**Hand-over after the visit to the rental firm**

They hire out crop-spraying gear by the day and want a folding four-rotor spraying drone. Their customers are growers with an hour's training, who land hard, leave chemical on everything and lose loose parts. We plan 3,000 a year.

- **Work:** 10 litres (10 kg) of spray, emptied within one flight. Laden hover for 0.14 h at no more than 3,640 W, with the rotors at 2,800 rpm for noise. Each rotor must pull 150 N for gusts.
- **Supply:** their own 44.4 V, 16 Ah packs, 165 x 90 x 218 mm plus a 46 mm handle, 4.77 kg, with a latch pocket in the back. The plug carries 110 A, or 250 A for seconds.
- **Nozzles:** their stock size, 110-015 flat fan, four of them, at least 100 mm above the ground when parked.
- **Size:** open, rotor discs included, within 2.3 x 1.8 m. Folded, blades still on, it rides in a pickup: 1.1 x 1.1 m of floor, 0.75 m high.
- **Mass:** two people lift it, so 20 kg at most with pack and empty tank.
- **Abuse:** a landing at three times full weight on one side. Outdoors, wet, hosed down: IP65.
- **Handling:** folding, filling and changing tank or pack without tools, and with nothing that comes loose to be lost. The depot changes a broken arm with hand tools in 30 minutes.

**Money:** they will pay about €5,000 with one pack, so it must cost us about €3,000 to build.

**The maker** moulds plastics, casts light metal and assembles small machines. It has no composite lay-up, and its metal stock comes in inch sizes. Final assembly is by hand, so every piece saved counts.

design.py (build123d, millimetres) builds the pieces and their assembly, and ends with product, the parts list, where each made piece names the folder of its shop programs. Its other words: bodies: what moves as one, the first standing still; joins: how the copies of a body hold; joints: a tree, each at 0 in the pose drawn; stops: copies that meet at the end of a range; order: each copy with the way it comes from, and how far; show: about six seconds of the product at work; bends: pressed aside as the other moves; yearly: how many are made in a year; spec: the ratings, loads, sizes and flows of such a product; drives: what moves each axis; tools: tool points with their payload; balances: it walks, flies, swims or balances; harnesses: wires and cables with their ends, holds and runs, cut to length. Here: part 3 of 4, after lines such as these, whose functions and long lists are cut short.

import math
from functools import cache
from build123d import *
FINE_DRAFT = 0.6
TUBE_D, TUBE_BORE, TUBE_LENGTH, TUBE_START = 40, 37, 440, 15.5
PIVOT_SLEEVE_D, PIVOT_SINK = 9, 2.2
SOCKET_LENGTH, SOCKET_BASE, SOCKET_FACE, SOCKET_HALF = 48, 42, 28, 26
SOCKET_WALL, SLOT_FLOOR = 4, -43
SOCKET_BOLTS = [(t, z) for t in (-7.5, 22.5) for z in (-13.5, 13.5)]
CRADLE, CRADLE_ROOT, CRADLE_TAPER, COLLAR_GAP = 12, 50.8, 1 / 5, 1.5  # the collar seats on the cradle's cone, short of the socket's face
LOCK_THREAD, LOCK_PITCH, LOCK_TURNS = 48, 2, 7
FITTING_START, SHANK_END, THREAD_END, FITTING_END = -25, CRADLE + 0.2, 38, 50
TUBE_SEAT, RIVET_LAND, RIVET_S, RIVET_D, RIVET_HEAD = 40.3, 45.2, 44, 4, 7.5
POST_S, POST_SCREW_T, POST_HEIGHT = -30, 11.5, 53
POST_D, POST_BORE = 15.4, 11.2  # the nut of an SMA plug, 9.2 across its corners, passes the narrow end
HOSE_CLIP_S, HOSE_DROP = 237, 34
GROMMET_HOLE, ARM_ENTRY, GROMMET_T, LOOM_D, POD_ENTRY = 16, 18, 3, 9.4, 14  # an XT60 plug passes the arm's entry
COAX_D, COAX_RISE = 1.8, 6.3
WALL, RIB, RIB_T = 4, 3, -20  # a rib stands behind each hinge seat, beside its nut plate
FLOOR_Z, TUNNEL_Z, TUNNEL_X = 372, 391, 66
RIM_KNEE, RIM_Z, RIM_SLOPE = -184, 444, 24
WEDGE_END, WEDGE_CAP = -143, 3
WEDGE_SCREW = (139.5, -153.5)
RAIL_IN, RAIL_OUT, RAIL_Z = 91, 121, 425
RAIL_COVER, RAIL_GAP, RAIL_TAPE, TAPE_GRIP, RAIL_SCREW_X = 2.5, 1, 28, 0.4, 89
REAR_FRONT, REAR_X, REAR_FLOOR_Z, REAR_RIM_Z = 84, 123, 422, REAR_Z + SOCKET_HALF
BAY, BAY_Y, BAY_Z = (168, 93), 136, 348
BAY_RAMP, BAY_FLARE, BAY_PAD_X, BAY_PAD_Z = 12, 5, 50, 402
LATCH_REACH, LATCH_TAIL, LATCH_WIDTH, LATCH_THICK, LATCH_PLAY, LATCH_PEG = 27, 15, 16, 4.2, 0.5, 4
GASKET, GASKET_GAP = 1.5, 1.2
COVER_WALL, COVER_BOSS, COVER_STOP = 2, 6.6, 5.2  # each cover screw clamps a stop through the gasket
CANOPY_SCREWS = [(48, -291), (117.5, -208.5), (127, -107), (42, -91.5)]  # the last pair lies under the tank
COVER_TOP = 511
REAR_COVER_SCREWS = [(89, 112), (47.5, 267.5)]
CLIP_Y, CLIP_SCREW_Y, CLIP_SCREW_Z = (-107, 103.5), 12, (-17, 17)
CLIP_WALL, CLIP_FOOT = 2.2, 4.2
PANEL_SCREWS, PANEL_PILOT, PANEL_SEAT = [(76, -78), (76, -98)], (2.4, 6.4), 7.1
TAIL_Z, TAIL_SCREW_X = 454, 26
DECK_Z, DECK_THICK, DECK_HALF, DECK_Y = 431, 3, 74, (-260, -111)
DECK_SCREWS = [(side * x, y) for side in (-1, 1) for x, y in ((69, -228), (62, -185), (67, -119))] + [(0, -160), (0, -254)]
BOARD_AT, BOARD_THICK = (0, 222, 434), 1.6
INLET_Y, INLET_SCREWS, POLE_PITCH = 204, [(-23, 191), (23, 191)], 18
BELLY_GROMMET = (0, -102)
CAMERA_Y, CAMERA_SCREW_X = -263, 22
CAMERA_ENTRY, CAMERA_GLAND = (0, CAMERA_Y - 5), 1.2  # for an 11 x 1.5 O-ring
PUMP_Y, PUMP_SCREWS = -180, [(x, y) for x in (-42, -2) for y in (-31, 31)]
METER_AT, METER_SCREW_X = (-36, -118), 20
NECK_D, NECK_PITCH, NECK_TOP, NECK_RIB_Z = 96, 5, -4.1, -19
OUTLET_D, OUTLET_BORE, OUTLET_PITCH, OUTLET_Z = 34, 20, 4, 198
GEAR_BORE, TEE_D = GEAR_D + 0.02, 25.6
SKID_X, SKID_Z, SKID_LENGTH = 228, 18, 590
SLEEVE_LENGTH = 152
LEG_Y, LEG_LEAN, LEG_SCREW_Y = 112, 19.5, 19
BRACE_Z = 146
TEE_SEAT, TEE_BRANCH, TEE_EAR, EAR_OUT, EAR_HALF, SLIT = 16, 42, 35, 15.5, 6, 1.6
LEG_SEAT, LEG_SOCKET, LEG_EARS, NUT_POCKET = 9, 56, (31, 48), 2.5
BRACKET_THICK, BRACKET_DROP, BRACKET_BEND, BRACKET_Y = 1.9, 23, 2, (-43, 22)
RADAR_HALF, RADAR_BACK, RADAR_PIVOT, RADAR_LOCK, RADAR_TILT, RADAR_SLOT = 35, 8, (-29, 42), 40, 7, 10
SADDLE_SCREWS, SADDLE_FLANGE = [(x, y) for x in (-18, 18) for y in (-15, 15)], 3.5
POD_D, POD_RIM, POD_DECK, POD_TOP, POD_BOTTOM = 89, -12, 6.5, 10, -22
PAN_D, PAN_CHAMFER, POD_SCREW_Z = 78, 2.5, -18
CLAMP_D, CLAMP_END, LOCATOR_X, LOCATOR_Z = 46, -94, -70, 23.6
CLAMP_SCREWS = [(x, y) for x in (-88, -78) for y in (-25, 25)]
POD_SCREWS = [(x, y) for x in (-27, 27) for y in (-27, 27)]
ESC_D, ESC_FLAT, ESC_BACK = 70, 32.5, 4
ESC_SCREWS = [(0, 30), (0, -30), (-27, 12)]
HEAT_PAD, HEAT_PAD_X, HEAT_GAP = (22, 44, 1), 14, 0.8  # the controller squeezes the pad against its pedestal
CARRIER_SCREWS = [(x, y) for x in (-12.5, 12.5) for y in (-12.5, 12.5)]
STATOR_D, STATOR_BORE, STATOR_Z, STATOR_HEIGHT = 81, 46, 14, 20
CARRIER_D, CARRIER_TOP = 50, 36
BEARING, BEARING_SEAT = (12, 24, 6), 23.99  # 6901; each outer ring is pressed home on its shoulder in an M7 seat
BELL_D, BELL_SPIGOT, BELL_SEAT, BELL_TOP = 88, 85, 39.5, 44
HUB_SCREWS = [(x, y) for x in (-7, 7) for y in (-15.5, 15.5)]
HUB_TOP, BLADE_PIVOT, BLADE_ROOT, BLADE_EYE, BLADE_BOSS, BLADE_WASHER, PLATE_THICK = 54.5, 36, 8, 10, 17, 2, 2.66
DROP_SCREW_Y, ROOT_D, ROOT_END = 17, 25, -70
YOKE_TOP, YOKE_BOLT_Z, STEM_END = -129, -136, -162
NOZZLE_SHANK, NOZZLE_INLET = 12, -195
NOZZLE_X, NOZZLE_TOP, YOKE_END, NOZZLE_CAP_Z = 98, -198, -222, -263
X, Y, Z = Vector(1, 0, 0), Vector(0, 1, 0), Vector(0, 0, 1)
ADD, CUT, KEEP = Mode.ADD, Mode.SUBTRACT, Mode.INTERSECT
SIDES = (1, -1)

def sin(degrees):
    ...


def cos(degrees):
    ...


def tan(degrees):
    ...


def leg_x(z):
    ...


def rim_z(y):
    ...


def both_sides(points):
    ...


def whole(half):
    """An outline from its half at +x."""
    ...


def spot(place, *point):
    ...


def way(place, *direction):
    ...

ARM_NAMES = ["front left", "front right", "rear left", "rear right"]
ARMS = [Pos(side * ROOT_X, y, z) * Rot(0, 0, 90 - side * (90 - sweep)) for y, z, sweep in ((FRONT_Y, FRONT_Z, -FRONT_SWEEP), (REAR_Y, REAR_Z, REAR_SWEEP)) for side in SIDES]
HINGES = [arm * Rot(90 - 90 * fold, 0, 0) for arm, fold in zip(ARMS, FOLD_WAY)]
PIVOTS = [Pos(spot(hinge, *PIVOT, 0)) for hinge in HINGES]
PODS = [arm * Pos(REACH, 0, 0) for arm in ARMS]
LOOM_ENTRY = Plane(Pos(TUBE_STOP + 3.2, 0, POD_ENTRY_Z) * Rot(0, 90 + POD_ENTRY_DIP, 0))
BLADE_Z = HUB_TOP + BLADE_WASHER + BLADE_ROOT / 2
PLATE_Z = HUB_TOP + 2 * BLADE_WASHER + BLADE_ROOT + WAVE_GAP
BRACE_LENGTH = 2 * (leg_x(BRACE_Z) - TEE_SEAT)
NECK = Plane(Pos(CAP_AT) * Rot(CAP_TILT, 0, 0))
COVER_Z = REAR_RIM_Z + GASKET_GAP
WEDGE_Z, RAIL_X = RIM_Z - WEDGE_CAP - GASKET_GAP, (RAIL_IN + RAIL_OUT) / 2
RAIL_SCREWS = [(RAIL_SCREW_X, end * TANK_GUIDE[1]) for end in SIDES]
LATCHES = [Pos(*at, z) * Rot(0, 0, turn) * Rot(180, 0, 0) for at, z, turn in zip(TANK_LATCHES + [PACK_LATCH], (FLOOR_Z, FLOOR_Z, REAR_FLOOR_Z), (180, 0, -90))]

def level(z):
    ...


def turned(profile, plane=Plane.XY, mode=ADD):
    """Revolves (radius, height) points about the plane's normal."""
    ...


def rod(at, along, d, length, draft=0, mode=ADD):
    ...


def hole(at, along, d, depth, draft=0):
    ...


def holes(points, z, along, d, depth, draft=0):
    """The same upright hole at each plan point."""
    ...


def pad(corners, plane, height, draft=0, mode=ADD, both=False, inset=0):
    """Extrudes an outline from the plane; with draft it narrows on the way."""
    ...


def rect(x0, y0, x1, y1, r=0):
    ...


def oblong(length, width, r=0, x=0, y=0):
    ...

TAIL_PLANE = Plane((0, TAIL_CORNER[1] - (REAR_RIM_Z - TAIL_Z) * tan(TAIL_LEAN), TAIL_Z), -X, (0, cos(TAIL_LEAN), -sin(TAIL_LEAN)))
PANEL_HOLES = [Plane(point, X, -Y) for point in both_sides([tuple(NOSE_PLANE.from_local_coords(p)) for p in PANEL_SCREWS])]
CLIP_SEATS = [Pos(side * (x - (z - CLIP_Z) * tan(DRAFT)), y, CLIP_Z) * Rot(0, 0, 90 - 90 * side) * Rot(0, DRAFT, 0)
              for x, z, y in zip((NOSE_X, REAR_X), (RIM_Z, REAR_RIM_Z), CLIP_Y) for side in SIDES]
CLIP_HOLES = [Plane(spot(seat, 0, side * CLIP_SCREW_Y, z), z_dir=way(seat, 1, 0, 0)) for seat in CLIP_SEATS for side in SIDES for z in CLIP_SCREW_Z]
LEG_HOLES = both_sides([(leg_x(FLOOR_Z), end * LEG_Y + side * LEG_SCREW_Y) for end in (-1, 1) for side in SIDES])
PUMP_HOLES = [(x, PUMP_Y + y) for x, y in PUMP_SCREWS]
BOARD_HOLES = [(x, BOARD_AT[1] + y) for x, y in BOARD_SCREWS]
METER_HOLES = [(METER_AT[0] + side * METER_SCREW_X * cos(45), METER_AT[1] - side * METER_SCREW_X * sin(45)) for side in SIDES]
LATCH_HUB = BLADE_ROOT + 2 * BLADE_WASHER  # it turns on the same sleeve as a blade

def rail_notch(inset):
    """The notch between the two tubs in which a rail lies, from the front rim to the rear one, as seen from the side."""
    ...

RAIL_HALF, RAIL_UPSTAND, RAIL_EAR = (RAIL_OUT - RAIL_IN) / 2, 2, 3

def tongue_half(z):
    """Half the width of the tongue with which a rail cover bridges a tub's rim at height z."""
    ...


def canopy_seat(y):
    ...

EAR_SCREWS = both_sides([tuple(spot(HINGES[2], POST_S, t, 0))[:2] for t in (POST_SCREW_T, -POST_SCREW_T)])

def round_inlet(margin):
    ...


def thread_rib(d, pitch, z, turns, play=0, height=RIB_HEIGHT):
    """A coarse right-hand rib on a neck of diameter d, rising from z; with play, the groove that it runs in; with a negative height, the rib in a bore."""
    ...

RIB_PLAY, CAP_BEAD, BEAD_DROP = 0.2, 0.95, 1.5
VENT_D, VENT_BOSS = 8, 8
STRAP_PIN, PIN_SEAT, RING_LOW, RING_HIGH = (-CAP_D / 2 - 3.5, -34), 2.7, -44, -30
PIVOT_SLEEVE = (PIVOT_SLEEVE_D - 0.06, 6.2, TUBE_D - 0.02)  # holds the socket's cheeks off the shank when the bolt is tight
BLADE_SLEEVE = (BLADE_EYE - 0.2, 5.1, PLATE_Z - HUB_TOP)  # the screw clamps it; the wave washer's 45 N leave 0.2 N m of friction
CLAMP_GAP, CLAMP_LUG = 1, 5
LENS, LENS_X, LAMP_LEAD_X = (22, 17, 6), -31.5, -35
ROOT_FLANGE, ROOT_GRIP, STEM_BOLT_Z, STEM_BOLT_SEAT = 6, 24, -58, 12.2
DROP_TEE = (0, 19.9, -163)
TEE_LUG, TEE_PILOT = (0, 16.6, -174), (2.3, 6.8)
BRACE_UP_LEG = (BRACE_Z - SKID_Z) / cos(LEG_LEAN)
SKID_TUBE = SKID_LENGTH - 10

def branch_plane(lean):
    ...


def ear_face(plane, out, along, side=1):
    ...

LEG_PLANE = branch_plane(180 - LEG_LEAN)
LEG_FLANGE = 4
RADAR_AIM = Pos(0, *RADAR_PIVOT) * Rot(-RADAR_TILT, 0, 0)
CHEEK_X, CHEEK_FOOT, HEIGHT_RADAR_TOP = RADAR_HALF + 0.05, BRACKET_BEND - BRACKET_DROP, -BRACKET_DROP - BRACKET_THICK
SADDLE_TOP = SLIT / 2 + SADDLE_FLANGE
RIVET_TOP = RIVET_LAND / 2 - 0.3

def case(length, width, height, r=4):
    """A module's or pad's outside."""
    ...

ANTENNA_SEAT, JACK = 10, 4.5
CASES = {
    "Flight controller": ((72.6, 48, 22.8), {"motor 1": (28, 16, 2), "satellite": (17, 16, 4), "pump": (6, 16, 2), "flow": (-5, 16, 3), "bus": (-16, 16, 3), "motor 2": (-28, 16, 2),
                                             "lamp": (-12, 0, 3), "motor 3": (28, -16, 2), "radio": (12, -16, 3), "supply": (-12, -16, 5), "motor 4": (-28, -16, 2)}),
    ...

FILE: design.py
SOCKETS = {name: {socket: ((x, y, size[2]), Z, pins) for socket, (x, y, pins) in sockets.items()} for name, (size, sockets) in CASES.items()} | {
    "Camera": {"out": ((0, -5, 0), Z, 4)}, "Antenna": {"feed": ((0, 0, ANTENNA_SEAT), -Z, 0)}}


def cut_sockets(name):
    """JST GH mouths and SMA jacks."""
    for at, out, pins in SOCKETS[name].values():
        if pins:
            pad(oblong(1.25 * pins + 1.5, 4.5), Plane(at, Y if out.X else X, out), -3.2, mode=CUT)
        else:
            rod(at, out, 6.35, JACK)


@cache
def module(name):
    with BuildPart() as part:
        add(case(*CASES[name][0]))
        cut_sockets(name)
    return part.part


@cache
def grommet(d, bore, lip=2, coax=False):
    r = d / 2
    with BuildPart() as part:
        turned([(bore / 2, 1.5), (r + 2, 1.5), (r + 2, 0), (r, 0), (r, -WALL), (r + lip, -WALL), (r + lip - 0.6, -WALL - 1.5), (bore / 2, -WALL - 1.5)])
        if coax:
            hole((-COAX_RISE, 0, 1.5), -Z, COAX_D, WALL + 3)
    return part.part


@cache
def rail_tape():
    """Runs from rim to rim; its notched ends grip the cover's tongues and meet the tubs' gaskets."""
    path = rail_notch(0)
    with BuildPart() as part:
        pad(path + rail_notch(GASKET)[::-1], Plane.YZ, RAIL_TAPE / 2, both=True)
        for y, z in (path[0], path[-1]):
            pad(rect(y - WALL, z - RAIL_COVER + TAPE_GRIP, y + WALL, z), Plane.YZ, tongue_half(z) - TAPE_GRIP, mode=CUT, both=True)
    return part.part


@cache
def o_ring(bore, cord):
    with BuildPart() as part:
        Torus((bore + cord) / 2, cord / 2)
    return part.part


BATTERY, BATTERY_HANDLE = (165, 90, 218), 46


@cache
def battery():
    length, width, height = BATTERY
    top = height + BATTERY_HANDLE
    with BuildPart() as part:
        pad(oblong(length, width, 8), Plane.XY, height)
        chamfer(part.faces().sort_by(Axis.Z)[0].edges(), 3)
        ledge = REAR_FLOOR_Z - LATCH_THICK - LATCH_PLAY - BAY_Z
        pad(rect(-30, ledge, 30, ledge + 8), Plane.XZ.offset(-width / 2), 7, mode=CUT)  # the latch's pocket
        pad(oblong(length - 6, width - 6, 5), level(height), -3, mode=CUT)
        pad(whole([(54, top - 9, 6), (60, height - 3), (69, height - 3), (61, top, 12)]), Plane.XZ.offset(12), 11, both=True)
        for side in SIDES:
            hole((side * length / 2, 0, height - 26), X * -side, 14, 1)
            for x in (10, 30):
                hole((side * x, -24, top - 19), Y, 23, 24)
            for y in (-35, 35):
                rod((side * 73, y, height - 3), Z, 5.5, 1.6, 25)
            for x in range(-60, 61, 20):
                pad(oblong(8, 150, 3, x, 100), Plane.XZ.offset(side * width / 2), -side, mode=CUT)
    return part.part


INLET_TOP, PLUG_HEIGHT = 30, 22


@cache
def battery_socket():
    with BuildPart() as part:
        pad(round_inlet(0), level(-4), INLET_TOP + 4)
        pad(rect(-27, INLET_SCREWS[0][1] - 2.8, 27, INLET_Y, 2), Plane.XY, 2.5)
        for x, y in INLET_SCREWS:
            hole((x, y, 0), Z, 3.2, 2.5)
        pad(round_inlet(-2), level(INLET_TOP), -12, mode=CUT)
    return part.part


@cache
def battery_plug():
    with BuildPart() as part:
        pad(round_inlet(0), level(INLET_TOP), PLUG_HEIGHT, 2)
        pad(round_inlet(-1.97), level(INLET_TOP), -11.5)
    return part.part


CAMERA_FACE, CAMERA_AXIS, LAMP_X = -20, -17, 33


@cache
def camera():
    """Drawn from the face by which it hangs."""
    with BuildPart() as part:
        pad(oblong(102, 30, 15, y=CAMERA_AXIS), Plane.XZ.offset(-CAMERA_FACE), -30)
        fillet(part.faces().sort_by(Axis.Y)[0].edges(), 3)
        pad(oblong(72, 24, 5, y=-3), Plane.XY, -4)
        for x in (-LAMP_X, 0, LAMP_X):
            hole((x, CAMERA_FACE, CAMERA_AXIS), Y, 17, 3)
        for side in SIDES:
            hole((side * CAMERA_SCREW_X, 0, 0), -Z, 3, 8)
        cut_sockets("Camera")
    return part.part


@cache
def dome(d, high):
    with BuildPart() as part:
        rod((0, 0, 0), Z, d, high)
        fillet(part.edges().sort_by(Axis.Z)[-1], high - 1.5)
    return part.part


@cache
def arm_lamp():
    """Drawn from the pod cover's underside: a board with three LEDs."""
    with BuildPart() as part:
        pad(oblong(16, 8, 3.5, LENS_X), Plane.XY, -1.2)
        for x in (-4.5, 0, 4.5):
            pad(oblong(3.5, 3.5, x=LENS_X + x), Plane.XY, -2.2)
    return part.part


@cache
def antenna():
    """A set screw in its skirt holds it on the post."""
    with BuildPart() as part:
        turned([(0, ANTENNA_SEAT), (7.1, ANTENNA_SEAT), (7.2, 0), (12, 0), (13.75, 2), (13.75, 16), (12.5, 19), (12.5, 57), (11, 59), (0, 59)])
        with Locations((0, 0, 9)), PolarLocations(14.2, 12, 15):
            Box(2, 2.6, 11, mode=CUT)
        hole((0, 0, ANTENNA_SEAT / 2), X, 3, 14)
        cut_sockets("Antenna")
    return part.part


PUMP_AXIS, PORT_X, PORT_Z, PORT_Y = -28, 42, -35, 38
# The M8 socket (IEC 61076-2-104) of each unit that hangs outside the body: foot, direction
M8_STAND = 7
M8_SOCKETS = {"Obstacle radar": (Vector(14, RADAR_BACK, 0), Y), "Height radar": (Vector(20, 28, HEIGHT_RADAR_TOP - 8), Y),
              "Pump": (Vector(-5, 22 * cos(45), PUMP_AXIS - 22 * sin(45)), Vector(0, cos(45), -sin(45))), "Flow meter": (Vector(15.5, 0, -14), X)}


def m8_socket(name):
    foot, out = M8_SOCKETS[name]
    rod(foot - out, out, 8, M8_STAND + 1)


RADAR_SCREWS = both_sides([(RADAR_HALF, 0), (RADAR_HALF, -RADAR_LOCK)])


@cache
def obstacle_radar():
    """Drawn about its pivot screws."""
    back = Plane.XZ.offset(-RADAR_BACK)
    with BuildPart() as part:
        pad(whole([(RADAR_HALF, -54, 6), (RADAR_HALF, 8, 4), (27, 18, 4)]), back, 2 * RADAR_BACK)
        pad(whole([(RADAR_HALF - 0.5, -50, 8), (RADAR_HALF - 0.5, 7, 6), (26, 17, 6)]), back.offset(2 * RADAR_BACK), 16, 8)
        for side in SIDES:
            pad(oblong(10, 10, 3, side * 14, 17), back, 8)
        for x in range(-24, 25, 8):
            pad(oblong(4, 34, 1.5, x, -30), back, 2, mode=CUT)
        for x, z in RADAR_SCREWS:
            hole((x, 0, z), X * -x, 3, 8)
        m8_socket("Obstacle radar")
    return part.part


@cache
def height_radar():
    with BuildPart() as part:
        pad(rect(-39, -45, 39, 28, 5), level(HEIGHT_RADAR_TOP), -26)
        chamfer(part.faces().sort_by(Axis.Z)[0].edges(), 1.5)
        for x, y in both_sides([(34.5, -40.5), (34.5, 23.5)]):  # the screws of its case stand in notches
            pad(oblong(10, 10, 2, x, y), level(HEIGHT_RADAR_TOP), -16, mode=CUT)
            rod((x, y, HEIGHT_RADAR_TOP - 16), Z, 5.5, 3)
        holes(SADDLE_SCREWS, HEIGHT_RADAR_TOP, -Z, 3, 8)
        m8_socket("Height radar")
    return part.part


@cache
def pump():
    """Drawn from the face by which it hangs: motor, feet, and the head with its two ports."""
    with BuildPart() as part:
        rod((-61.5, 0, PUMP_AXIS), X, 44, 85)
        pad(oblong(52, 50, 8, y=PUMP_AXIS + 1), Plane.YZ.offset(22), 39.5)
        pad(rect(-49, -38, 5, 38, 6), Plane.XY, -6)
        pad(rect(-49, -12, 5, 12), Plane.XY, -12)
        for side in SIDES:
            rod((PORT_X, 0, PORT_Z), Y * side, 20, PORT_Y)
            hole((PORT_X, side * PORT_Y, PORT_Z), Y * -side, 10 + 2 * side, 10)
        hole((PORT_X, -PORT_Y, PORT_Z), Y, 6.5, 2 * PORT_Y)
        turned([(0, -62), (3, -62), (3, -54), (18, -54), (18, 20), (3, 20), (3, 26), (0, 26)], Plane((0, 0, PUMP_AXIS), z_dir=X), CUT)
        for x, y in PUMP_SCREWS:
            hole((x, y, 0), -Z, 4.5, 6)
        m8_socket("Pump")
    return part.part


@cache
def pump_rotor():
    with BuildPart() as part:
        rod((-58.9, 0, PUMP_AXIS), X, 5.94, 84.8)
        rod((-52, 0, PUMP_AXIS), X, 34, 48)
        rod((8, 0, PUMP_AXIS - 1.5), X, 22, 8)
    return part.part


PUSH_IN, HOSE_ENTRY = 21, 14  # a hose goes this deep into a push-in port


@cache
def push_in(ports, stem=0):
    """A push-in fitting: ports are (direction, hose size); the stem, if any, points to -y."""
    with BuildPart() as part:
        Sphere(max(d for _, d in ports) / 2 + 2)
        for along, d in ports:
            turned([(0, 0), (d / 2 + 1.5, 0), (d / 2 + 1.5, 7), (d / 2 + 3, 9), (d / 2 + 3, PUSH_IN - 4), (0, PUSH_IN - 4)], Plane((0, 0, 0), z_dir=along))
        if stem:
            rod((0, 0, 0), -Y, ports[0][1], stem)
            hole((0, 0, 0), -Y, ports[0][1] - 3, stem)
        for along, d in ports:
            hole(Vector(along) * -1, along, 0.65 * d, PUSH_IN)
            hole(Vector(along) * (PUSH_IN - HOSE_ENTRY), along, d, HOSE_ENTRY)
    return part.part


@cache
def drop_tee():
    """With its mounting lug."""
    face = Plane(Vector(TEE_LUG) - Vector(DROP_TEE), -X, Y)
    with BuildPart() as part:
        add(push_in(DROP_PORTS))
        pad([(-4, -4, 4), (4, -4, 4), (4, 7.5), (-4, 7.5)], face, 3.5)
        hole(face.origin, Y, 3.2, 3.5)
    return part.part


@cache
def collet(d):
    with BuildPart() as part:
        turned([(d / 2, 0), (d / 2 + 1.2, 0), (d / 2 + 1.2, 1.5), (d / 2 + 3, 1.5), (d / 2 + 3, 4), (d / 2, 4)])
    return part.part


METER_OUTLET, METER_INLET = 26, -62


@cache
def flow_meter():
    with BuildPart() as part:
        pad(oblong(2 * METER_SCREW_X + 9, 14, 6), Plane.XY.rotated((0, 0, -45)), -2.5)
        rod((0, 0, 0), -Z, 31, 47)
        rod((0, 0, 0), -Z, 18, -METER_INLET)
        rod((0, 0, PORT_Z), X, 18, METER_OUTLET)
        hole((0, 0, METER_INLET), Z, 7.8, 34)
        hole((0, 0, PORT_Z), X, 8, METER_OUTLET)
        hole((0, 0, METER_INLET), Z, 12.2, HOSE_ENTRY)
        hole((METER_OUTLET, 0, PORT_Z), -X, 12, HOSE_ENTRY)
        m8_socket("Flow meter")
        for x, y in METER_HOLES:
            hole((x - METER_AT[0], y - METER_AT[1], 0), -Z, 3.4, 2.5)
    return part.part


VALVE_PORT, OUTLET_GLAND = (0, -36, -10), 1.6


@cache
def outlet_valve():
    """Screws on the tank's outlet; a flat washer seals on the outlet's end."""
    plug = OUTLET_BORE / 2 + 0.03
    with BuildPart() as part:
        turned([(0, -18), (10, -18), (10, -3), (21, -3), (21, 12), (OUTLET_D / 2 + 0.15, 12), (OUTLET_D / 2 + 0.15, 0),
                (14.4, 0), (14.4, -OUTLET_GLAND), (plug, -OUTLET_GLAND), (plug, 4), (plug - 0.6, 5), (0, 5)])
        for groove in thread_rib(OUTLET_D, OUTLET_PITCH, OUTLET_PITCH, 2.5, RIB_PLAY):
            add(groove, mode=CUT)
        rod((0, 0, VALVE_PORT[2]), -Y, 15.8, -VALVE_PORT[1])
        with Locations((0, 0, 4.5)), PolarLocations(21, 12):
            Box(2.4, 3, 15)
        hole((0, 0, 5), -Z, 14, 20)
        hole(VALVE_PORT, Y, 12.2, HOSE_ENTRY)
        hole(VALVE_PORT, Y, 8, -VALVE_PORT[1])
    return part.part


@cache
def cap_vent():
    """Its split stem snaps under the cap's boss."""
    r, barb = VENT_D / 2, -VENT_BOSS - 0.2
    with BuildPart() as part:
        turned([(2.8, barb - 3), (r - 0.4, barb - 3), (r + 0.5, barb - 0.4), (r + 0.5, barb), (r, barb), (r, 0), (4.6, 0), (4.6, 3.2), (13, 3.2), (13, 5), (11.5, 6.5), (1, 6.5), (1, 3), (2.8, 3)])
        for plane in (Plane.XZ, Plane.YZ):
            pad(rect(-0.7, barb - 3, 0.7, -3), plane, 5, mode=CUT, both=True)
    return part.part


@cache
def nozzle_body():
    """With the anti-drip valve on its +x side, and a 6 mm push-in port in its shank."""
    valve = Plane((0, 0, NOZZLE_CAP_Z + 20), z_dir=X)
    with BuildPart() as part:
        turned([(0, NOZZLE_CAP_Z - 10), (8.5, NOZZLE_CAP_Z - 10), (8.5, YOKE_END - 9), (7, YOKE_END - 7), (7, YOKE_END - 3), (10, YOKE_END - 3), (10, YOKE_END),
                (NOZZLE_SHANK / 2, YOKE_END), (NOZZLE_SHANK / 2, NOZZLE_TOP), (4.2, NOZZLE_TOP), (4.2, NOZZLE_INLET - 2), (5, NOZZLE_INLET - 2), (5, NOZZLE_INLET), (0, NOZZLE_INLET)])
        pad(oblong(9, 28, 3), level(YOKE_END), -3)
        turned([(0, 0), (7.5, 0), (7.5, 12), (15, 14), (16.5, 17), (16.5, 26), (8, 41), (0, 42)], valve)
        for angle in range(0, 180, 45):
            pad(whole([(17.8, 16), (17.8, 27), (9, 41)]), Plane(valve.origin, (0, cos(angle), sin(angle)), Vector(0, cos(angle), sin(angle)).cross(X)), 1, both=True)
        hole((0, 0, NOZZLE_TOP), -Z, 4, 90)
        hole((0, 0, NOZZLE_INLET), -Z, 6, HOSE_ENTRY)
    return part.part


@cache
def nozzle_cap():
    with BuildPart() as part:
        turned([(0.8, -25), (4.5, -25), (5, -20), (9.5, -20), (10.5, -13), (12.5, -12), (12.5, 0), (8.5, 0), (8.5, -10), (2, -10)])
        pad(whole([(14.5, -1), (14.5, -20, 2)]), Plane.YZ.rotated((0, 0, 25)), 1.5, both=True)
        turned([(0, 0), (8.5, 0), (8.5, -10), (2, -10), (0.8, -25), (0, -25)], mode=CUT)
    return part.part


HOLDER_DROP = 10


@cache
def hose_holder():
    with BuildPart() as part:
        pad(oblong(16, 16, 2), Plane.XY, -2)
        pad([(-5.5, 0), (-5.5, -HOLDER_DROP - 5.5, 5.5), (5.5, -HOLDER_DROP - 5.5, 5.5), (5.5, 0)], Plane.YZ, 4, both=True)
        hole((-4, 0, -HOLDER_DROP), X, 8, 8)
    return part.part


@cache
def dowel(d, length):
    with BuildPart() as part:
        rod((0, 0, 0), Z, d, length)
    return part.part


@cache
def tapping_screw(length):
    with BuildPart() as part:
        turned([(0, -length), (0.3, -length), (1.45, 2.3 - length), (1.45, 0), (2.75, 0), (2.75, 1.4), (1.8, 2.4), (0, 2.4)])
    return part.part


# Where each copy stands. A screw, nut or insert comes in against its own z.


def facing(at, out):
    return Plane(at, z_dir=out).location

def at_points(points, z, down=False):
    return [Pos(x, y, z) * Rot(180 * down, 0, 0) for x, y in points]


def each(outer, inner):
    return [a * b for a in outer for b in inner]


HERE, FLIP, HALF_TURNS, ALONG_X = Pos(0, 0, 0), Rot(180, 0, 0), [Rot(0, 0, 0), Rot(0, 0, 180)], Rot(0, 90, 0)
ROTORS = [pod * Rot(0, 0, 90) for pod in PODS]
BLADES = each(each(ROTORS, HALF_TURNS), [Pos(BLADE_PIVOT, 0, BLADE_Z)])
CONTROLLERS = each(PODS, [Pos(0, 0, ESC_BACK) * FLIP])
DROPS = PODS[:2]
NOZZLES = each(each(DROPS, HALF_TURNS), [Pos(NOZZLE_X, 0, 0)])
DROP_TEES = each(DROPS, [Pos(DROP_TEE)])
DROP_PORTS, PUMP_PORTS = (((0, 0, 1), 8), ((1, 0, 0), 6), ((-1, 0, 0), 6)), (((1, 0, 0), 8), ((-1, 0, 0), 8))
FEET = each(HALF_TURNS, [Pos(SKID_X, y, SKID_Z) * Rot(0, -LEG_LEAN, 0) for y in (-LEG_Y, LEG_Y)])
SKID_TEES = each(FEET, [Rot(0, 0, 90)])
BRACE_TEES = each(FEET, [Pos(0, 0, BRACE_UP_LEG) * Rot(0, -90, 0)])
LEG_TOPS = each(HALF_TURNS, [Pos(leg_x(FLOOR_Z), y, FLOOR_Z) for y in (-LEG_Y, LEG_Y)])
EARS = (each(SKID_TEES, [ear_face(branch_plane(0), side * EAR_OUT, TEE_EAR, side).location for side in SIDES])
        + each(BRACE_TEES, [ear_face(branch_plane(LEG_LEAN), side * EAR_OUT, TEE_EAR).location for side in SIDES])
        + each(LEG_TOPS, [ear_face(LEG_PLANE, -EAR_OUT, along).location for along in LEG_EARS]))
TEE_PINS = each(SKID_TEES + BRACE_TEES, [Rot(-90, 0, 0)])
BRACES = each(HALF_TURNS, [Pos(0, -LEG_Y, BRACE_Z)])
RAILS = [Pos(side * RAIL_X, 0, 0) for side in SIDES]
POSTS = each(ARMS[:2], [Pos(POST_S, 0, SOCKET_HALF)])
HOSE_CLIPS = each(ARMS[:2], [Plane.YZ.offset(HOSE_CLIP_S).location])
NUT_PLATES = [Plane(spot(hinge, -SOCKET_LENGTH - WALL, 0, 0), way(hinge, 0, 1, 0), way(hinge, -cos(FINE_DRAFT), 0, 0) + Z * sin(FINE_DRAFT)).location for hinge in HINGES]
BAY_SPREAD = (BAY_PAD_Z - BAY_Z - BAY_RAMP) * tan(FINE_DRAFT)
BAY_PADS = [Pos(0, BAY_Y, BAY_PAD_Z) * Rot(0, 0, turn + half) * Pos(x, size / 2 + BAY_SPREAD, 0) * Rot(90 - FINE_DRAFT, 0, 0)
            for half in (0, 180) for turn, size, x in ((90, BAY[0], 0), (0, BAY[1], -BAY_PAD_X), (0, BAY[1], BAY_PAD_X))]
DROP_SCREWS = each(DROPS, at_points([(0, side * DROP_SCREW_Y) for side in SIDES], POD_BOTTOM - ROOT_FLANGE, True))
CAMERA, PUMP, METER = Pos(0, CAMERA_Y, TUNNEL_Z), Pos(0, PUMP_Y, TUNNEL_Z), Pos(*METER_AT, TUNNEL_Z)
ELBOW_Y, PUMP_TEE_Y = METER_AT[1] - PUMP_Y, 54
METER_STEM = PORT_X - PUSH_IN - METER_AT[0] - METER_OUTLET + 2 * HOSE_ENTRY
ELBOW, PUMP_TEE = PUMP * Pos(PORT_X, ELBOW_Y, PORT_Z), PUMP * Pos(PORT_X, -PUMP_TEE_Y, PORT_Z) * Rot(0, 0, 180)
HOSE_HOLDERS = [Pos(side * 116, -186, FLOOR_Z) * Rot(0, 0, 90 - side * 50) for side in SIDES]
ARM_ENTRIES = each(HINGES, [Pos(-SOCKET_LENGTH, GROMMET_T, 0) * ALONG_X])
DECK_TOP, DAMPER = DECK_Z + DECK_THICK, (70, 46, 3)
MODULES = {"Flight controller": (0, -198), "Power module": (-36, -241), "Radio receiver": (38, -242), "Satellite receiver": (32, -142), "CAN hub": (-38, -156)}
TAIL_HOLES = [TAIL_PLANE.location * Pos(side * TAIL_SCREW_X, 0, 0) for side in SIDES]

AT = {
    "Ring body": [HERE], "Canopy": [HERE], "Canopy gasket": [HERE], "Rear cover": [HERE], "Nose blank": [HERE], "Tank": [HERE],
    "Rear gasket": [Pos(0, 0, REAR_RIM_Z)],
    "Tail blank": [TAIL_PLANE.location],
    "Left rail cover": RAILS[:1], "Right rail cover": RAILS[1:], "Rail gasket": RAILS, "Rail screw": at_points(both_sides(RAIL_SCREWS), RAIL_Z + RAIL_EAR - 0.04),
    "Front clip": CLIP_SEATS[:2], "Rear clip": CLIP_SEATS[2:],
    "Deck": [Pos(0, 0, DECK_Z)], "Distribution board": [Pos(BOARD_AT)],
    **{name: [Pos(x, y, DECK_TOP + DAMPER[2] * (name == "Flight controller"))] for name, (x, y) in MODULES.items()},
    "Damping pad": [Pos(*MODULES["Flight controller"], DECK_TOP)], "Bay pad": BAY_PADS,
    **{name: [Pos(0, 0, z) * Rot(0, turn, 0) for turn in (0, 180)] for name, z in (("Wedge cap", RIM_Z - WEDGE_CAP / 2), ("Wedge gasket", WEDGE_Z + GASKET / 2))},
    "Wedge screw": at_points(both_sides([WEDGE_SCREW]), RIM_Z),
    "Latch": LATCHES, "Latch sleeve": LATCHES, "Latch wave washer": each(LATCHES, [Pos(0, 0, LATCH_HUB)]),
    "Latch washer": each(LATCHES, [Pos(0, 0, BLADE_SLEEVE[2])]), "Latch screw": each(LATCHES, [Pos(0, 0, BLADE_SLEEVE[2] + 1.2)]),
    "Status lamp": [TAIL_PLANE.location * Pos(0, 0, -WALL) * FLIP],
    "Battery": [Pos(0, BAY_Y, BAY_Z)], "Battery socket": [Pos(0, 0, REAR_RIM_Z)], "Battery plug": [Pos(0, 0, REAR_RIM_Z)],
    "Camera": [CAMERA],
    "Camera lamp": [CAMERA * facing((side * LAMP_X, CAMERA_FACE + 3, CAMERA_AXIS), -Y) for side in SIDES],
    "Camera lens": [CAMERA * facing((0, CAMERA_FACE + 3, CAMERA_AXIS), -Y)],
    "Antenna post": POSTS, "Antenna": each(POSTS, [Pos(0, 0, POST_HEIGHT)]),
    "Antenna screw": each(POSTS, [facing((POST_D / 2 - (POST_HEIGHT + ANTENNA_SEAT / 2) * tan(FINE_DRAFT) + 6, 0, POST_HEIGHT + ANTENNA_SEAT / 2), X)]),
    "Grommet": at_points([BELLY_GROMMET], TUNNEL_Z, True), "Twin grommet": [entry * turn for entry, turn in zip(ARM_ENTRIES, HALF_TURNS)], "Grip grommet": ARM_ENTRIES[2:],
    "Antenna bush": POSTS, "Camera seal": [Pos(*CAMERA_ENTRY, TUNNEL_Z + CAMERA_GLAND / 2)],
    "Inlet seal": [Pos(0, 0, COVER_TOP - COVER_WALL - GASKET)], "Pod gasket": each(PODS, [Pos(0, 0, POD_RIM - GASKET)]),
    "Pod bush": each(PODS, [LOOM_ENTRY.location]),
    "Tank cap": [NECK.location], "Tether ring": [NECK.location], "Tether strap": [NECK.location], "Cap vent": [NECK.location],
    "Cap seal": [NECK.location * Pos(0, 0, NECK_TOP - 0.4)],
    "Tether pin": [NECK.location * Pos(-10, *STRAP_PIN) * ALONG_X],
    "Tank foot": HALF_TURNS, "Mirrored tank foot": HALF_TURNS,
    "Outlet valve": [Pos(0, 0, OUTLET_Z)], "Outlet seal": [Pos(0, 0, OUTLET_Z - OUTLET_GLAND)],
    "Pump": [PUMP], "Pump rotor": [PUMP], "Flow meter": [METER], "Inlet elbow": [ELBOW], "Pump tee": [PUMP_TEE], "Hose holder": HOSE_HOLDERS,
    "Elbow collet": [ELBOW * facing(X * (4 - PUSH_IN), -X)],
    "Meter stem": [METER * facing((METER_OUTLET - HOSE_ENTRY, 0, PORT_Z), X)],
    "Pump tee collet": [PUMP_TEE * facing(Vector(along) * (PUSH_IN - 4), along) for along, _ in PUMP_PORTS],
    "Hinge socket": HINGES, "Nut plate": NUT_PLATES, "Arm fitting": HINGES,
    "Tube rivet": each(ARMS, [facing((RIVET_S, side * RIVET_TOP, 0), Y * side) for side in SIDES]),
    "Locating screw": each(PODS, [facing((LOCATOR_X, 0, side * LOCATOR_Z), Z * side) for side in SIDES]),
    "Pivot sleeve": each(PIVOTS, [Pos(0, 0, -PIVOT_SLEEVE[2] / 2)]),
    "Lock collar": each(ARMS, [ALONG_X]),
    "Arm tube": each(ARMS, [Pos(TUBE_START, 0, 0) * ALONG_X]),
    "Hose clip": HOSE_CLIPS,
    "Motor mount": PODS, "Clamp cap": PODS, "Pod cover": PODS, "Stator carrier": PODS, "Motor stator": PODS,
    **{name: each(pods, [Pos(0, 0, POD_BOTTOM)]) for name, pods in (("Lamp lens", PODS), ("Front lamp", PODS[:2]), ("Rear lamp", PODS[2:]))},
    "Speed controller": CONTROLLERS, "Thermal pad": each(PODS, [Pos(HEAT_PAD_X, 0, ESC_BACK)]),
    **{name: each(PODS, [Pos(0, 0, STATOR_Z), Pos(0, 0, CARRIER_TOP - BEARING[2])]) for name in ("Bearing outer ring", "Bearing inner ring")},
    "Motor rotor": ROTORS, "Bell cap": ROTORS, "Motor shaft": ROTORS, "Blade hub": ROTORS,
    "Shaft clip": each(ROTORS, [Pos(0, 0, STATOR_Z - 1)]), "Bearing spacer": each(ROTORS, [Pos(0, 0, STATOR_Z + BEARING[2])]),
    "Hub plate": each(ROTORS, [Pos(0, 0, PLATE_Z)]),
    "Propeller blade CW": BLADES[:2] + BLADES[6:], "Propeller blade CCW": BLADES[2:6],
    "Blade sleeve": each(BLADES, [Pos(0, 0, HUB_TOP - BLADE_Z)]),
    "Thrust washer": each(BLADES, [Pos(0, 0, HUB_TOP - BLADE_Z), Pos(0, 0, BLADE_ROOT / 2)]), "Blade wave washer": each(BLADES, [Pos(0, 0, BLADE_ROOT / 2 + BLADE_WASHER)]),
    "Drop root": DROPS, "Tee screw": each(DROPS, [facing(Vector(TEE_LUG) + Y * 3.5, Y)]), "Drop stem": each(DROPS, [Pos(0, 0, STEM_END)]), "Yoke": DROPS,
    "Nozzle body": NOZZLES, "Nozzle cap": each(NOZZLES, [Pos(0, 0, NOZZLE_CAP_Z)]), "Drop tee": DROP_TEES,
    "Feed collet": each(DROP_TEES, [Pos(0, 0, PUSH_IN - 4)]),
    "Branch collet": each(DROP_TEES, [facing(X * side * (PUSH_IN - 4), X * side) for side in SIDES]),
    "Leg": each(FEET, [Pos(0, 0, TEE_SEAT)]), "Leg socket": LEG_TOPS,
    "Skid": each(HALF_TURNS, [Pos(SKID_X, SKID_TUBE / 2, SKID_Z) * Rot(0, 90 - LEG_LEAN, 0) * Rot(90, 0, 0)]),
    "Skid sleeve": [facing((side * SKID_X, end * (SKID_LENGTH / 2 - SLEEVE_LENGTH), SKID_Z), Y * end) for side in SIDES for end in SIDES],
    "Brace": each(BRACES, [Pos(-BRACE_LENGTH / 2, 0, 0) * ALONG_X * Rot(0, 0, 90)]),
    "Skid tee half": each(SKID_TEES, HALF_TURNS), "Brace tee nut half": BRACE_TEES, "Brace tee screw half": BRACE_TEES,
    "Radar bracket": BRACES, "Radar saddle": BRACES, "Radar seat": BRACES, "Obstacle radar": each(BRACES, [RADAR_AIM]), "Height radar": BRACES[:1],
    "Boss insert": [Pos(x, y, rim_z(y + 2.2)) for x, y in both_sides(CANOPY_SCREWS)] + at_points(both_sides(REAR_COVER_SCREWS) + INLET_SCREWS, REAR_RIM_Z)
                   + at_points(DECK_SCREWS, DECK_Z) + at_points(BOARD_HOLES, BOARD_AT[2]) + at_points(METER_HOLES, TUNNEL_Z, True)
                   + at_points(both_sides(RAIL_SCREWS), RAIL_Z) + at_points(both_sides([WEDGE_SCREW]), WEDGE_Z),
    "Wall insert": [p.location for p in CLIP_HOLES] + TAIL_HOLES,
    "Pump insert": at_points(PUMP_HOLES, TUNNEL_Z, True), "Leg insert": at_points(LEG_HOLES, FLOOR_Z, True), "Latch insert": LATCHES,
    "Drop insert": each(PODS[:2], at_points([(0, side * DROP_SCREW_Y) for side in SIDES], POD_BOTTOM, True)),
    "Canopy screw": [Pos(x, y, canopy_seat(y)) for x, y in both_sides(CANOPY_SCREWS)],
    "Rear cover screw": at_points(both_sides(REAR_COVER_SCREWS) + EAR_SCREWS, COVER_Z + 2.5),
    "Inlet screw": at_points(INLET_SCREWS, REAR_RIM_Z + 2.5),
    "Deck screw": at_points(DECK_SCREWS, DECK_TOP), "Board screw": at_points(BOARD_HOLES, BOARD_AT[2] + BOARD_THICK),
    "Clip screw": [p.offset(CLIP_FOOT - (CLIP_SCREW_Y - 3) * tan(FINE_DRAFT)).location for p in CLIP_HOLES],
    "Tail screw": each(TAIL_HOLES, [Pos(0, 0, 2.5)]),
    "Nose screw": [p.offset(-PANEL_SEAT).location * FLIP for p in PANEL_HOLES],
    "Camera screw": at_points(both_sides([(CAMERA_SCREW_X, CAMERA_Y)]), TUNNEL_Z + WALL),
    "Pump screw": at_points(PUMP_HOLES, TUNNEL_Z - 6, True), "Meter screw": at_points(METER_HOLES, TUNNEL_Z - 2.5, True),
    "Post screw": each(POSTS, at_points([(0, side * POST_SCREW_T) for side in SIDES], 3)),
    "Socket screw, thread lock": each(HINGES, [facing((SLOT_FLOOR, t, z), X) for t, z in SOCKET_BOLTS]),
    "Pivot bolt": each(PIVOTS, [Pos(0, 0, SOCKET_HALF - PIVOT_SINK)]), "Pivot nut": each(PIVOTS, [Pos(0, 0, PIVOT_SINK - SOCKET_HALF) * FLIP]),
    "Pod clamp screw, thread lock": each(PODS, at_points(CLAMP_SCREWS, CLAMP_LUG)),
    "Pod cover screw": each(PODS, at_points(POD_SCREWS, POD_SCREW_Z + 0.04, True)),
    "Controller screw": each(PODS, at_points(ESC_SCREWS, ESC_BACK - BOARD_THICK, True)),
    "Carrier screw, thread lock": each(PODS, at_points(CARRIER_SCREWS, POD_DECK + 0.02, True)),
    "Hub screw, thread lock": each(ROTORS, at_points(HUB_SCREWS, BELL_TOP + 4)),
    "Root screw, thread lock": each(BLADES, [Pos(0, 0, PLATE_Z + PLATE_THICK - BLADE_Z)]),
    "Drop washer": DROP_SCREWS, "Drop screw": each(DROP_SCREWS, [Pos(0, 0, 0.5)]),
    "Stem bolt": each(DROPS, [facing((STEM_BOLT_SEAT, 0, STEM_BOLT_Z), X)]), "Stem nut": each(DROPS, [facing((-STEM_BOLT_SEAT, 0, STEM_BOLT_Z), -X)]),
    "Yoke bolt": each(DROPS, [facing((0, 12.73, YOKE_BOLT_Z), Y)]), "Yoke nut": each(DROPS, [facing((0, -12.73, YOKE_BOLT_Z), -Y)]),
    "Hose clip screw": each(HOSE_CLIPS, [facing((4.5, -TUBE_D / 2 - 5.5, 0), X)]), "Hose clip nut": each(HOSE_CLIPS, [facing((-4.5, -TUBE_D / 2 - 5.5, 0), -X)]),
    "Leg screw, thread lock": each(LEG_TOPS, at_points([(0, side * LEG_SCREW_Y) for side in SIDES], -LEG_FLANGE, True)),
    "Ear screw": each(EARS, [Pos(0, 0, -EAR_HALF) * FLIP]), "Ear nut": each(EARS, [Pos(0, 0, EAR_HALF - NUT_POCKET)]),
    "Tee bolt": each(TEE_PINS, [Pos(0, 0, -TEE_D / 2 - 0.2) * FLIP]), "Tee nut": each(TEE_PINS, [Pos(0, 0, TEE_D / 2 + 0.2)]),
    "Saddle screw": each(BRACES, at_points(SADDLE_SCREWS, SADDLE_TOP)), "Saddle nut": each(BRACES[1:], at_points(SADDLE_SCREWS, HEIGHT_RADAR_TOP, True)),
    "Radar screw": each(BRACES, [RADAR_AIM * facing((math.copysign(CHEEK_X + BRACKET_THICK, x), 0, z), X * x) for x, z in RADAR_SCREWS]),
}


# Pieces

NYLON, CAST, BAR, SHEET = "PA6-GF30", "aluminium A380", "aluminium 6061-T6", "aluminium 5052-H32"
BLACK, ORANGE, BLUE, RUBBER, COATED, ANODISED = "#252527 plastic", "#ff7a12 plastic", "#1c1cc8 plastic", "black rubber", "#2b2b2d paint", "#28282a anodised aluminium"
MOTOR = "frameless brushless outrunner motor 8120, 100 rpm/V, 48 V, 2.6 N m, sensorless, resin-sealed windings"
PACK = "lithium polymer battery 12S 44.4 V 16 Ah with protection board and thermistor"
PUMP_UNIT = "brushless diaphragm pump with motor and driver, 48 V 60 W, 5 L/min, 3.5 bar"
CAMERA_UNIT = "flight camera with two LED lamps, 12 V 6 W"
NOZZLE = "flat fan spray nozzle 110-015 with anti-drip valve, filter, bayonet cap and 6 mm push-in inlet"


def made(folder, material, finish, **more):
    return {"folder": folder, "material": material, "finish": finish, **more}


def unit(name, grams, finish=BLACK, material="PA6", **more):
    return {"bought": name, "grams": grams, "finish": finish, "material": material, **more}


def thread(male, d, pitch, start, end):
    return {"male": male, "d": d, "pitch": pitch, "from": start, "to": end}


WAVE_WASHER = unit("wave spring washer 10.2 x 15 x 0.25, 1 free, 45 N at 0.6", 0.2, "stainless steel", "stainless spring steel 301", flexible=True)

# Each machine screw that has no locknut carries a locking patch, which also seals its thread
PIECES = {
    "Ring body": made("ring_body", NYLON, BLACK),
    "Canopy": made("canopy", "ASA", ORANGE),
    "Canopy gasket": made("canopy_gasket", "foam", RUBBER),
    "Rear cover": made("rear_cover", "ASA", ORANGE),
    "Rear gasket": made("rear_gasket", "foam", RUBBER),
    "Inlet seal": made("inlet_seal", "rubber NBR", RUBBER),
    "Nose blank": made("nose_blank", NYLON, BLACK),
    "Tail blank": made("tail_blank", "PC", "dark grey plastic"),
    "Left rail cover": made("left_rail_cover", NYLON, BLACK),
    "Right rail cover": made("right_rail_cover", NYLON, BLACK),
    "Wedge cap": made("wedge_cap", NYLON, BLACK),
    "Wedge gasket": made("wedge_gasket", "rubber NBR", RUBBER),
    "Latch": made("latch", NYLON, BLACK),
    "Latch sleeve": made("blade_sleeve", "brass C360", "brass"),
    "Front clip": made("front_clip", "acetal (POM)", BLACK),
    "Rear clip": made("rear_clip", "acetal (POM)", BLACK),
    "Deck": made("deck", "phenolic laminate", BLACK),
    "Distribution board": made("distribution_board", "FR4", "green plastic"),
    "Antenna post": made("antenna_post", NYLON, BLACK),
    "Tank": made("tank", "HDPE", "#d9dadc plastic"),
    "Tank cap": made("tank_cap", "PP", BLACK),
    "Cap seal": made("cap_seal", "rubber EPDM", RUBBER),
    "Tether ring": made("tether_ring", "TPU", BLACK),
    "Tether strap": made("tether_strap", "TPU", BLACK),
    "Tank foot": made("tank_foot", "rubber EPDM", RUBBER),
    "Mirrored tank foot": made("mirrored_tank_foot", "rubber EPDM", RUBBER),
    "Hinge socket": made("hinge_socket", CAST, COATED),
    "Nut plate": made("nut_plate", BAR, ANODISED),
    "Arm fitting": made("arm_fitting", CAST, COATED, threads=[thread(True, LOCK_THREAD, LOCK_PITCH, (CRADLE + 0.5, 0, 0), (THREAD_END, 0, 0))]),
    "Pivot sleeve": made("pivot_sleeve", "brass C360", "brass"),
    "Lock collar": made("lock_collar", CAST, COATED, threads=[thread(False, LOCK_THREAD, LOCK_PITCH, (0, 0, CRADLE + 1), (0, 0, FITTING_END - 3))]),
    "Hose clip": made("hose_clip", NYLON, BLACK),
    "Motor mount": made("motor_mount", CAST, COATED),
    "Clamp cap": made("clamp_cap", CAST, COATED),
    "Pod cover": made("pod_cover", NYLON, BLACK),
    "Pod gasket": made("pod_gasket", "rubber NBR", RUBBER),
    "Lamp lens": made("lamp_lens", "PC", "clear"),
    "Stator carrier": made("stator_carrier", BAR, "aluminium"),
    "Speed controller": made("speed_controller", "FR4", "green plastic"),
    "Bell cap": made("bell_cap", BAR, ANODISED),
    "Motor shaft": made("motor_shaft", "stainless steel 303", "stainless steel"),
    "Bearing spacer": made("bearing_spacer", "brass C360", "brass"),
    "Blade hub": made("blade_hub", CAST, COATED),
    "Hub plate": made("hub_plate", SHEET, ANODISED),
    "Propeller blade CW": made("blade_cw", NYLON, BLACK),
    "Propeller blade CCW": made("blade_ccw", NYLON, BLACK),
    "Blade sleeve": made("blade_sleeve", "brass C360", "brass"),
    "Drop root": made("drop_root", "TPU", BLACK),
    "Drop stem": made("drop_stem", BAR, ANODISED),
    "Yoke": made("yoke", NYLON, BLACK, threads=[thread(False, NOZZLE_SHANK, 1.5, (side * NOZZLE_X, 0, YOKE_END), (side * NOZZLE_X, 0, NOZZLE_TOP)) for side in SIDES]),
    "Leg": made("leg", BAR, ANODISED),
    "Leg socket": made("leg_socket", NYLON, BLACK),
    "Skid": made("skid", BAR, ANODISED),
    "Skid sleeve": made("skid_sleeve", "foam", RUBBER),
    "Brace": made("brace", BAR, ANODISED),
    "Skid tee half": made("skid_tee_half", NYLON, BLACK),
    "Brace tee nut half": made("brace_tee_nut_half", NYLON, BLACK),
    "Brace tee screw half": made("brace_tee_screw_half", NYLON, BLACK),
    "Radar bracket": made("radar_bracket", SHEET, ANODISED),
    "Radar saddle": made("radar_saddle", NYLON, BLACK),
    "Radar seat": made("radar_seat", NYLON, BLACK),
    "Arm tube": unit("carbon fibre arm tube 40 x 37 x 440, cross-drilled, with an insulating glass outer ply", 125, "#2b2b2c plastic", "carbon fibre"),
    "Tube rivet": unit("countersunk sealed blind rivet 4 x 9.5", 1, "stainless steel", "stainless steel 304", set=True),
    "Front lamp": unit("LED lamp module, red, 12 V 0.6 W, self-adhesive, with lead", 1.5, "white plastic"),
    "Rear lamp": unit("LED lamp module, green, 12 V 0.6 W, self-adhesive, with lead", 1.5, "white plastic"),
    "Damping pad": unit("self-adhesive damping foam pad 70 x 46 x 3", 2, RUBBER, "foam"),
    "Bay pad": unit("self-adhesive foam pad 12 x 24 x 2.5, with a 0.3 gliding film", 0.2, RUBBER, "foam"),
    "Rail gasket": unit("self-adhesive closed-cell foam sealing tape 28 x 1.5, 245 long, ends notched", 2, RUBBER, "foam"),
    "Motor stator": unit(MOTOR, 330, "copper", "steel"),
    "Motor rotor": unit(MOTOR, 145, COATED, "steel"),
    "Thermal pad": unit("silicone thermal pad 22 x 44 x 1, 3 W/m K", 3, "grey rubber", "silicone"),
    "Flight controller": unit("flight controller with inertial sensors, 5 V 5 W", 87, "dark grey paint"),
    "Power module": unit("power module, 60 V in, 5 V 3 A and 12 V 2 A out, fused", 41),
    "Radio receiver": unit("12-channel 2.4 GHz radio and video receiver, 5 V 140 mA, with 12 V camera port", 14),
    "Satellite receiver": unit("satellite receiver with compass, two antenna inputs, 5 V", 45),
    "CAN hub": unit("CAN hub, 4 ports, 12 V", 22),
    "Status lamp": unit("status lamp module 5 V 0.5 W", 13, "white plastic"),
    "Battery": unit(PACK, 4770, "#2c2b2b plastic"),
    "Battery plug": unit("QS8-S anti-spark plug, 110 A, 250 A peak", 30),
    "Battery socket": unit("QS8-S panel socket, 110 A, 250 A peak", 32),
    "Camera": unit(CAMERA_UNIT, 70, threads=[thread(False, 3, 0.5, (side * CAMERA_SCREW_X, 0, 0), (side * CAMERA_SCREW_X, 0, -8)) for side in SIDES]),
    "Camera lamp": unit(CAMERA_UNIT, 2, "#d8d2a0 plastic"),
    "Camera lens": unit(CAMERA_UNIT, 3, "#7a6a6c plastic", "glass"),
    "Antenna": unit("helical satellite antenna", 22, threads=[thread(False, 3, 0.5, (13.75, 0, ANTENNA_SEAT / 2), (7.2, 0, ANTENNA_SEAT / 2))]),
    "Grip grommet": unit("cable grommet 9.5 x 18 x 4", 1.5, RUBBER, "rubber EPDM"),
    "Pod bush": unit("cable sealing bush 9.5 x 14 x 6", 0.7, RUBBER, "rubber EPDM"),
    "Grommet": unit("cable grommet 13 x 16 x 4", 1, RUBBER, "rubber EPDM"),
    "Twin grommet": unit("two-hole cable grommet 9.5 and 1.8 (slit) x 18 x 4", 1.5, RUBBER, "rubber EPDM"),
    "Antenna bush": unit("cable bush 3 x 6 x 6", 0.2, RUBBER, "rubber EPDM"),
    "Outlet seal": unit("flat sealing washer 20 x 28 x 2", 0.8, RUBBER, "rubber EPDM"),
    "Blade wave washer": WAVE_WASHER,
    "Latch wave washer": WAVE_WASHER,
    "Shaft clip": unit("circlip DIN 471 12 x 1", 0.5, "stainless steel", "stainless spring steel 301", flexible=True),
    "Latch washer": unit("wide washer ISO 7093 M5", 1.4, "blackened stainless steel", "stainless steel 304"),
    "Cap vent": unit("snap-in tank vent valve 8 mm", 3, material="PP"),
    "Outlet valve": unit("tank outlet with strainer and self-closing 12 mm coupling", 28, material="PP"),
    "Pump": unit(PUMP_UNIT, 308),
    "Pump rotor": unit(PUMP_UNIT, 80, "steel", "steel"),
    "Flow meter": unit("turbine flow meter 0.2 to 6 L/min, 5 V", 40),
    "Inlet elbow": unit("push-in stem elbow 12 mm", 11),
    "Elbow collet": unit("push-in stem elbow 12 mm", 1, BLUE),
    "Meter stem": unit("push-in double stem 12 mm", 4, material="acetal (POM)"),
    "Pump tee": unit("push-in stem tee 8 mm", 9),
    "Pump tee collet": unit("push-in stem tee 8 mm", 0.5, BLUE),
    "Drop tee": unit("push-in reducing tee 8-6-6 mm", 8),
    "Feed collet": unit("push-in reducing tee 8-6-6 mm", 0.5, BLUE),
    "Branch collet": unit("push-in reducing tee 8-6-6 mm", 0.4, BLUE),
    "Hose holder": unit("self-adhesive hose clip 8 mm", 1.5),
    "Nozzle body": unit(NOZZLE, 30, material="acetal (POM)", threads=[thread(True, NOZZLE_SHANK, 1.5, (0, 0, YOKE_END), (0, 0, NOZZLE_TOP))]),
    "Nozzle cap": unit(NOZZLE, 6, "#1fa82a plastic", "acetal (POM)"),
    "Obstacle radar": unit("24 GHz obstacle radar, CAN, 12 V 2 W", 110, threads=[thread(False, 3, 0.5, (x, 0, z), (x - math.copysign(8, x), 0, z)) for x, z in RADAR_SCREWS]),
    "Height radar": unit("24 GHz height radar, CAN, 12 V 2 W", 95, threads=[thread(False, 3, 0.5, (x, y, HEIGHT_RADAR_TOP), (x, y, HEIGHT_RADAR_TOP - 8)) for x, y in SADDLE_SCREWS]),
    "Bearing outer ring": {"bought": "BEARING 6901"},
    "Bearing inner ring": {"bought": "BEARING 6901"},
    "Camera seal": {"bought": "ORING 11x1.5"},
    "Thrust washer": {"bought": "NYLON M10", "finish": BLACK},
    "Tether pin": {"bought": "ISO2338 3x20", "finish": "stainless steel"},
    "Drop washer": {"bought": "ISO7089 M3", "finish": "blackened stainless steel"},
    "Latch insert": {"bought": "INSERT M5x8"},
    "Latch screw": {"bought": "ISO7380 M5x20", "finish": "blackened stainless steel"},
    "Locating screw": {"bought": "ISO7380 M4x6", "finish": "blackened stainless steel"},
    "Antenna screw": {"bought": "ISO4026 M3x6", "finish": "blackened stainless steel"},
    "Stem bolt": {"bought": "ISO4762 M3x30", "finish": "blackened stainless steel"},
    "Stem nut": {"bought": "ISO10511 M3", "finish": "blackened stainless steel"},
    "Pivot nut": {"bought": "ISO7040 M6", "finish": "stainless steel"},
    "Boss insert": {"bought": "INSERT M3x6"},
    "Wall insert": {"bought": "INSERT M3x4"},
    "Pump insert": {"bought": "INSERT M4x6"},
    "Leg insert": {"bought": "INSERT M5x8"},
    "Drop insert": {"bought": "INSERT M3x6"},
    "Canopy screw": {"bought": "ISO7380 M3x12", "finish": "blackened stainless steel"},
    "Rear cover screw": {"bought": "ISO7380 M3x8", "finish": "blackened stainless steel"},
    "Inlet screw": {"bought": "ISO7380 M3x8", "finish": "stainless steel"},
    "Deck screw": {"bought": "ISO7380 M3x8", "finish": "stainless steel"},
    "Board screw": {"bought": "ISO7380 M3x8", "finish": "stainless steel"},
    "Clip screw": {"bought": "ISO7380 M3x8", "finish": "blackened stainless steel"},
    "Tail screw": {"bought": "ISO7380 M3x6", "finish": "stainless steel"},
    "Camera screw": {"bought": "ISO7380 M3x10", "finish": "stainless steel"},
    "Meter screw": {"bought": "ISO7380 M3x8", "finish": "stainless steel"},
    "Post screw": {"bought": "ISO7380 M3x8", "finish": "stainless steel"},
    "Pivot bolt": {"bought": "ISO7380 M6x55", "finish": "blackened stainless steel"},
    "Controller screw": {"bought": "ISO7380 M3x6", "finish": "stainless steel"},
    "Root screw, thread lock": {"bought": "ISO7380 M5x25", "finish": "blackened stainless steel"},
    "Drop screw": {"bought": "ISO7380 M3x12", "finish": "blackened stainless steel"},
    "Leg screw, thread lock": {"bought": "ISO7380 M5x12", "finish": "blackened stainless steel"},
    "Radar screw": {"bought": "ISO7380 M3x8", "finish": "stainless steel"},
    "Pump screw": {"bought": "ISO4762 M4x12", "finish": "stainless steel"},
    "Socket screw, thread lock": {"bought": "ISO4762 M5x16", "finish": "stainless steel"},
    "Pod clamp screw, thread lock": {"bought": "ISO4762 M3x12", "finish": "stainless steel"},
    "Hub screw, thread lock": {"bought": "ISO4762 M4x10", "finish": "blackened stainless steel"},
    "Yoke bolt": {"bought": "ISO4762 M3x30", "finish": "blackened stainless steel"},
    "Hose clip screw": {"bought": "ISO4762 M3x14", "finish": "blackened stainless steel"},
    "Ear screw": {"bought": "ISO4762 M3x14", "finish": "blackened stainless steel"},
    "Tee bolt": {"bought": "ISO4762 M3x30", "finish": "blackened stainless steel"},
    "Saddle screw": {"bought": "ISO4762 M3x35", "finish": "blackened stainless steel"},
    "Saddle nut": {"bought": "ISO10511 M3", "finish": "blackened stainless steel"},
    "Pod cover screw": {"bought": "ISO10642 M3x12", "finish": "stainless steel"},
    "Rail screw": {"bought": "ISO10642 M3x12", "finish": "stainless steel"},
    "Wedge screw": {"bought": "ISO7380 M3x10", "finish": "blackened stainless steel"},
    "Carrier screw, thread lock": {"bought": "ISO10642 M4x12", "finish": "stainless steel"},
    "Yoke nut": {"bought": "ISO10511 M3", "finish": "blackened stainless steel"},
    "Hose clip nut": {"bought": "ISO10511 M3", "finish": "blackened stainless steel"},
    "Ear nut": {"bought": "ISO10511 M3", "finish": "blackened stainless steel"},
    "Tee nut": {"bought": "ISO10511 M3", "finish": "blackened stainless steel"},
    "Nose screw": {"bought": "TAPPING 2.9x13", "finish": "stainless steel"},
    "Tee screw": {"bought": "TAPPING 2.9x9.5", "finish": "stainless steel"},
}


# Bodies, joints and joins


def copies(name, share=0, shares=1):
    """The names of a piece's copies, or of one of their equal shares."""
    count = len(AT[name]) // shares
    return [f"{name}-{k + 1}" for k in range(share * count, (share + 1) * count)]


def place_of(copy):
    name, _, number = copy.rpartition("-")
    return AT[name][int(number) - 1]


def joined(name, to, how):
    """Joins each copy of a piece to the copy of another that it belongs to."""
    return [[copy, host, how] for k, host in enumerate(copies(to)) for copy in copies(name, k, len(AT[to]))]


BLADE_COPIES = copies("Propeller blade CW", 0, 2) + copies("Propeller blade CCW") + copies("Propeller blade CW", 1, 2)
BLADE_NAMES = [f"{name} blade {k}" for name in ARM_NAMES for k in (1, 2)]
RAIL_COVERS = copies("Left rail cover") + copies("Right rail cover")
LAMP_COPIES, LATCH_NAMES = copies("Front lamp") + copies("Rear lamp"), ["left tank latch", "right tank latch", "battery latch"]
ON_ARM = ["Arm fitting", "Arm tube", "Motor mount", "Clamp cap", "Pod cover", "Pod gasket", "Lamp lens", "Stator carrier", "Motor stator", "Speed controller", "Thermal pad", "Pod bush", "Bearing outer ring",
          "Pod clamp screw, thread lock", "Pod cover screw", "Controller screw", "Carrier screw, thread lock", "Tube rivet", "Locating screw"]
ON_FRONT_ARM = ["Hose clip", "Hose clip screw", "Hose clip nut", "Drop insert", "Drop screw", "Drop root", "Drop stem", "Yoke", "Yoke bolt", "Yoke nut", "Nozzle body", "Nozzle cap",
                "Drop washer", "Stem bolt", "Stem nut", "Drop tee", "Tee screw", "Feed collet", "Branch collet"]
ON_ROTOR = ["Motor rotor", "Bell cap", "Motor shaft", "Shaft clip", "Bearing inner ring", "Blade hub", "Hub plate", "Blade sleeve", "Thrust washer", "Blade wave washer", "Bearing spacer",
            "Hub screw, thread lock", "Root screw, thread lock"]
UNLOCKED, OFF_THREAD, BLADE_FOLD = 360 * LOCK_TURNS, 360 * (FITTING_END - CRADLE + 2) / LOCK_PITCH, 94
# The motor runs 4800 rpm free at 48 V; its propeller holds it to 4200, where it takes 5.6 N m, which is the controller's limit of 60 A
HOVER_TORQUE, PEAK_TORQUE, PEAK_THRUST, ROTOR_RPM, PUMP_RPM = 2.6, 5.6, 150, 4200, 3000

BODIES, JOINTS, STOPS, DRIVES = {"frame": ["Ring body-1"], "pump rotor": ["Pump rotor-1"]}, [], [], []
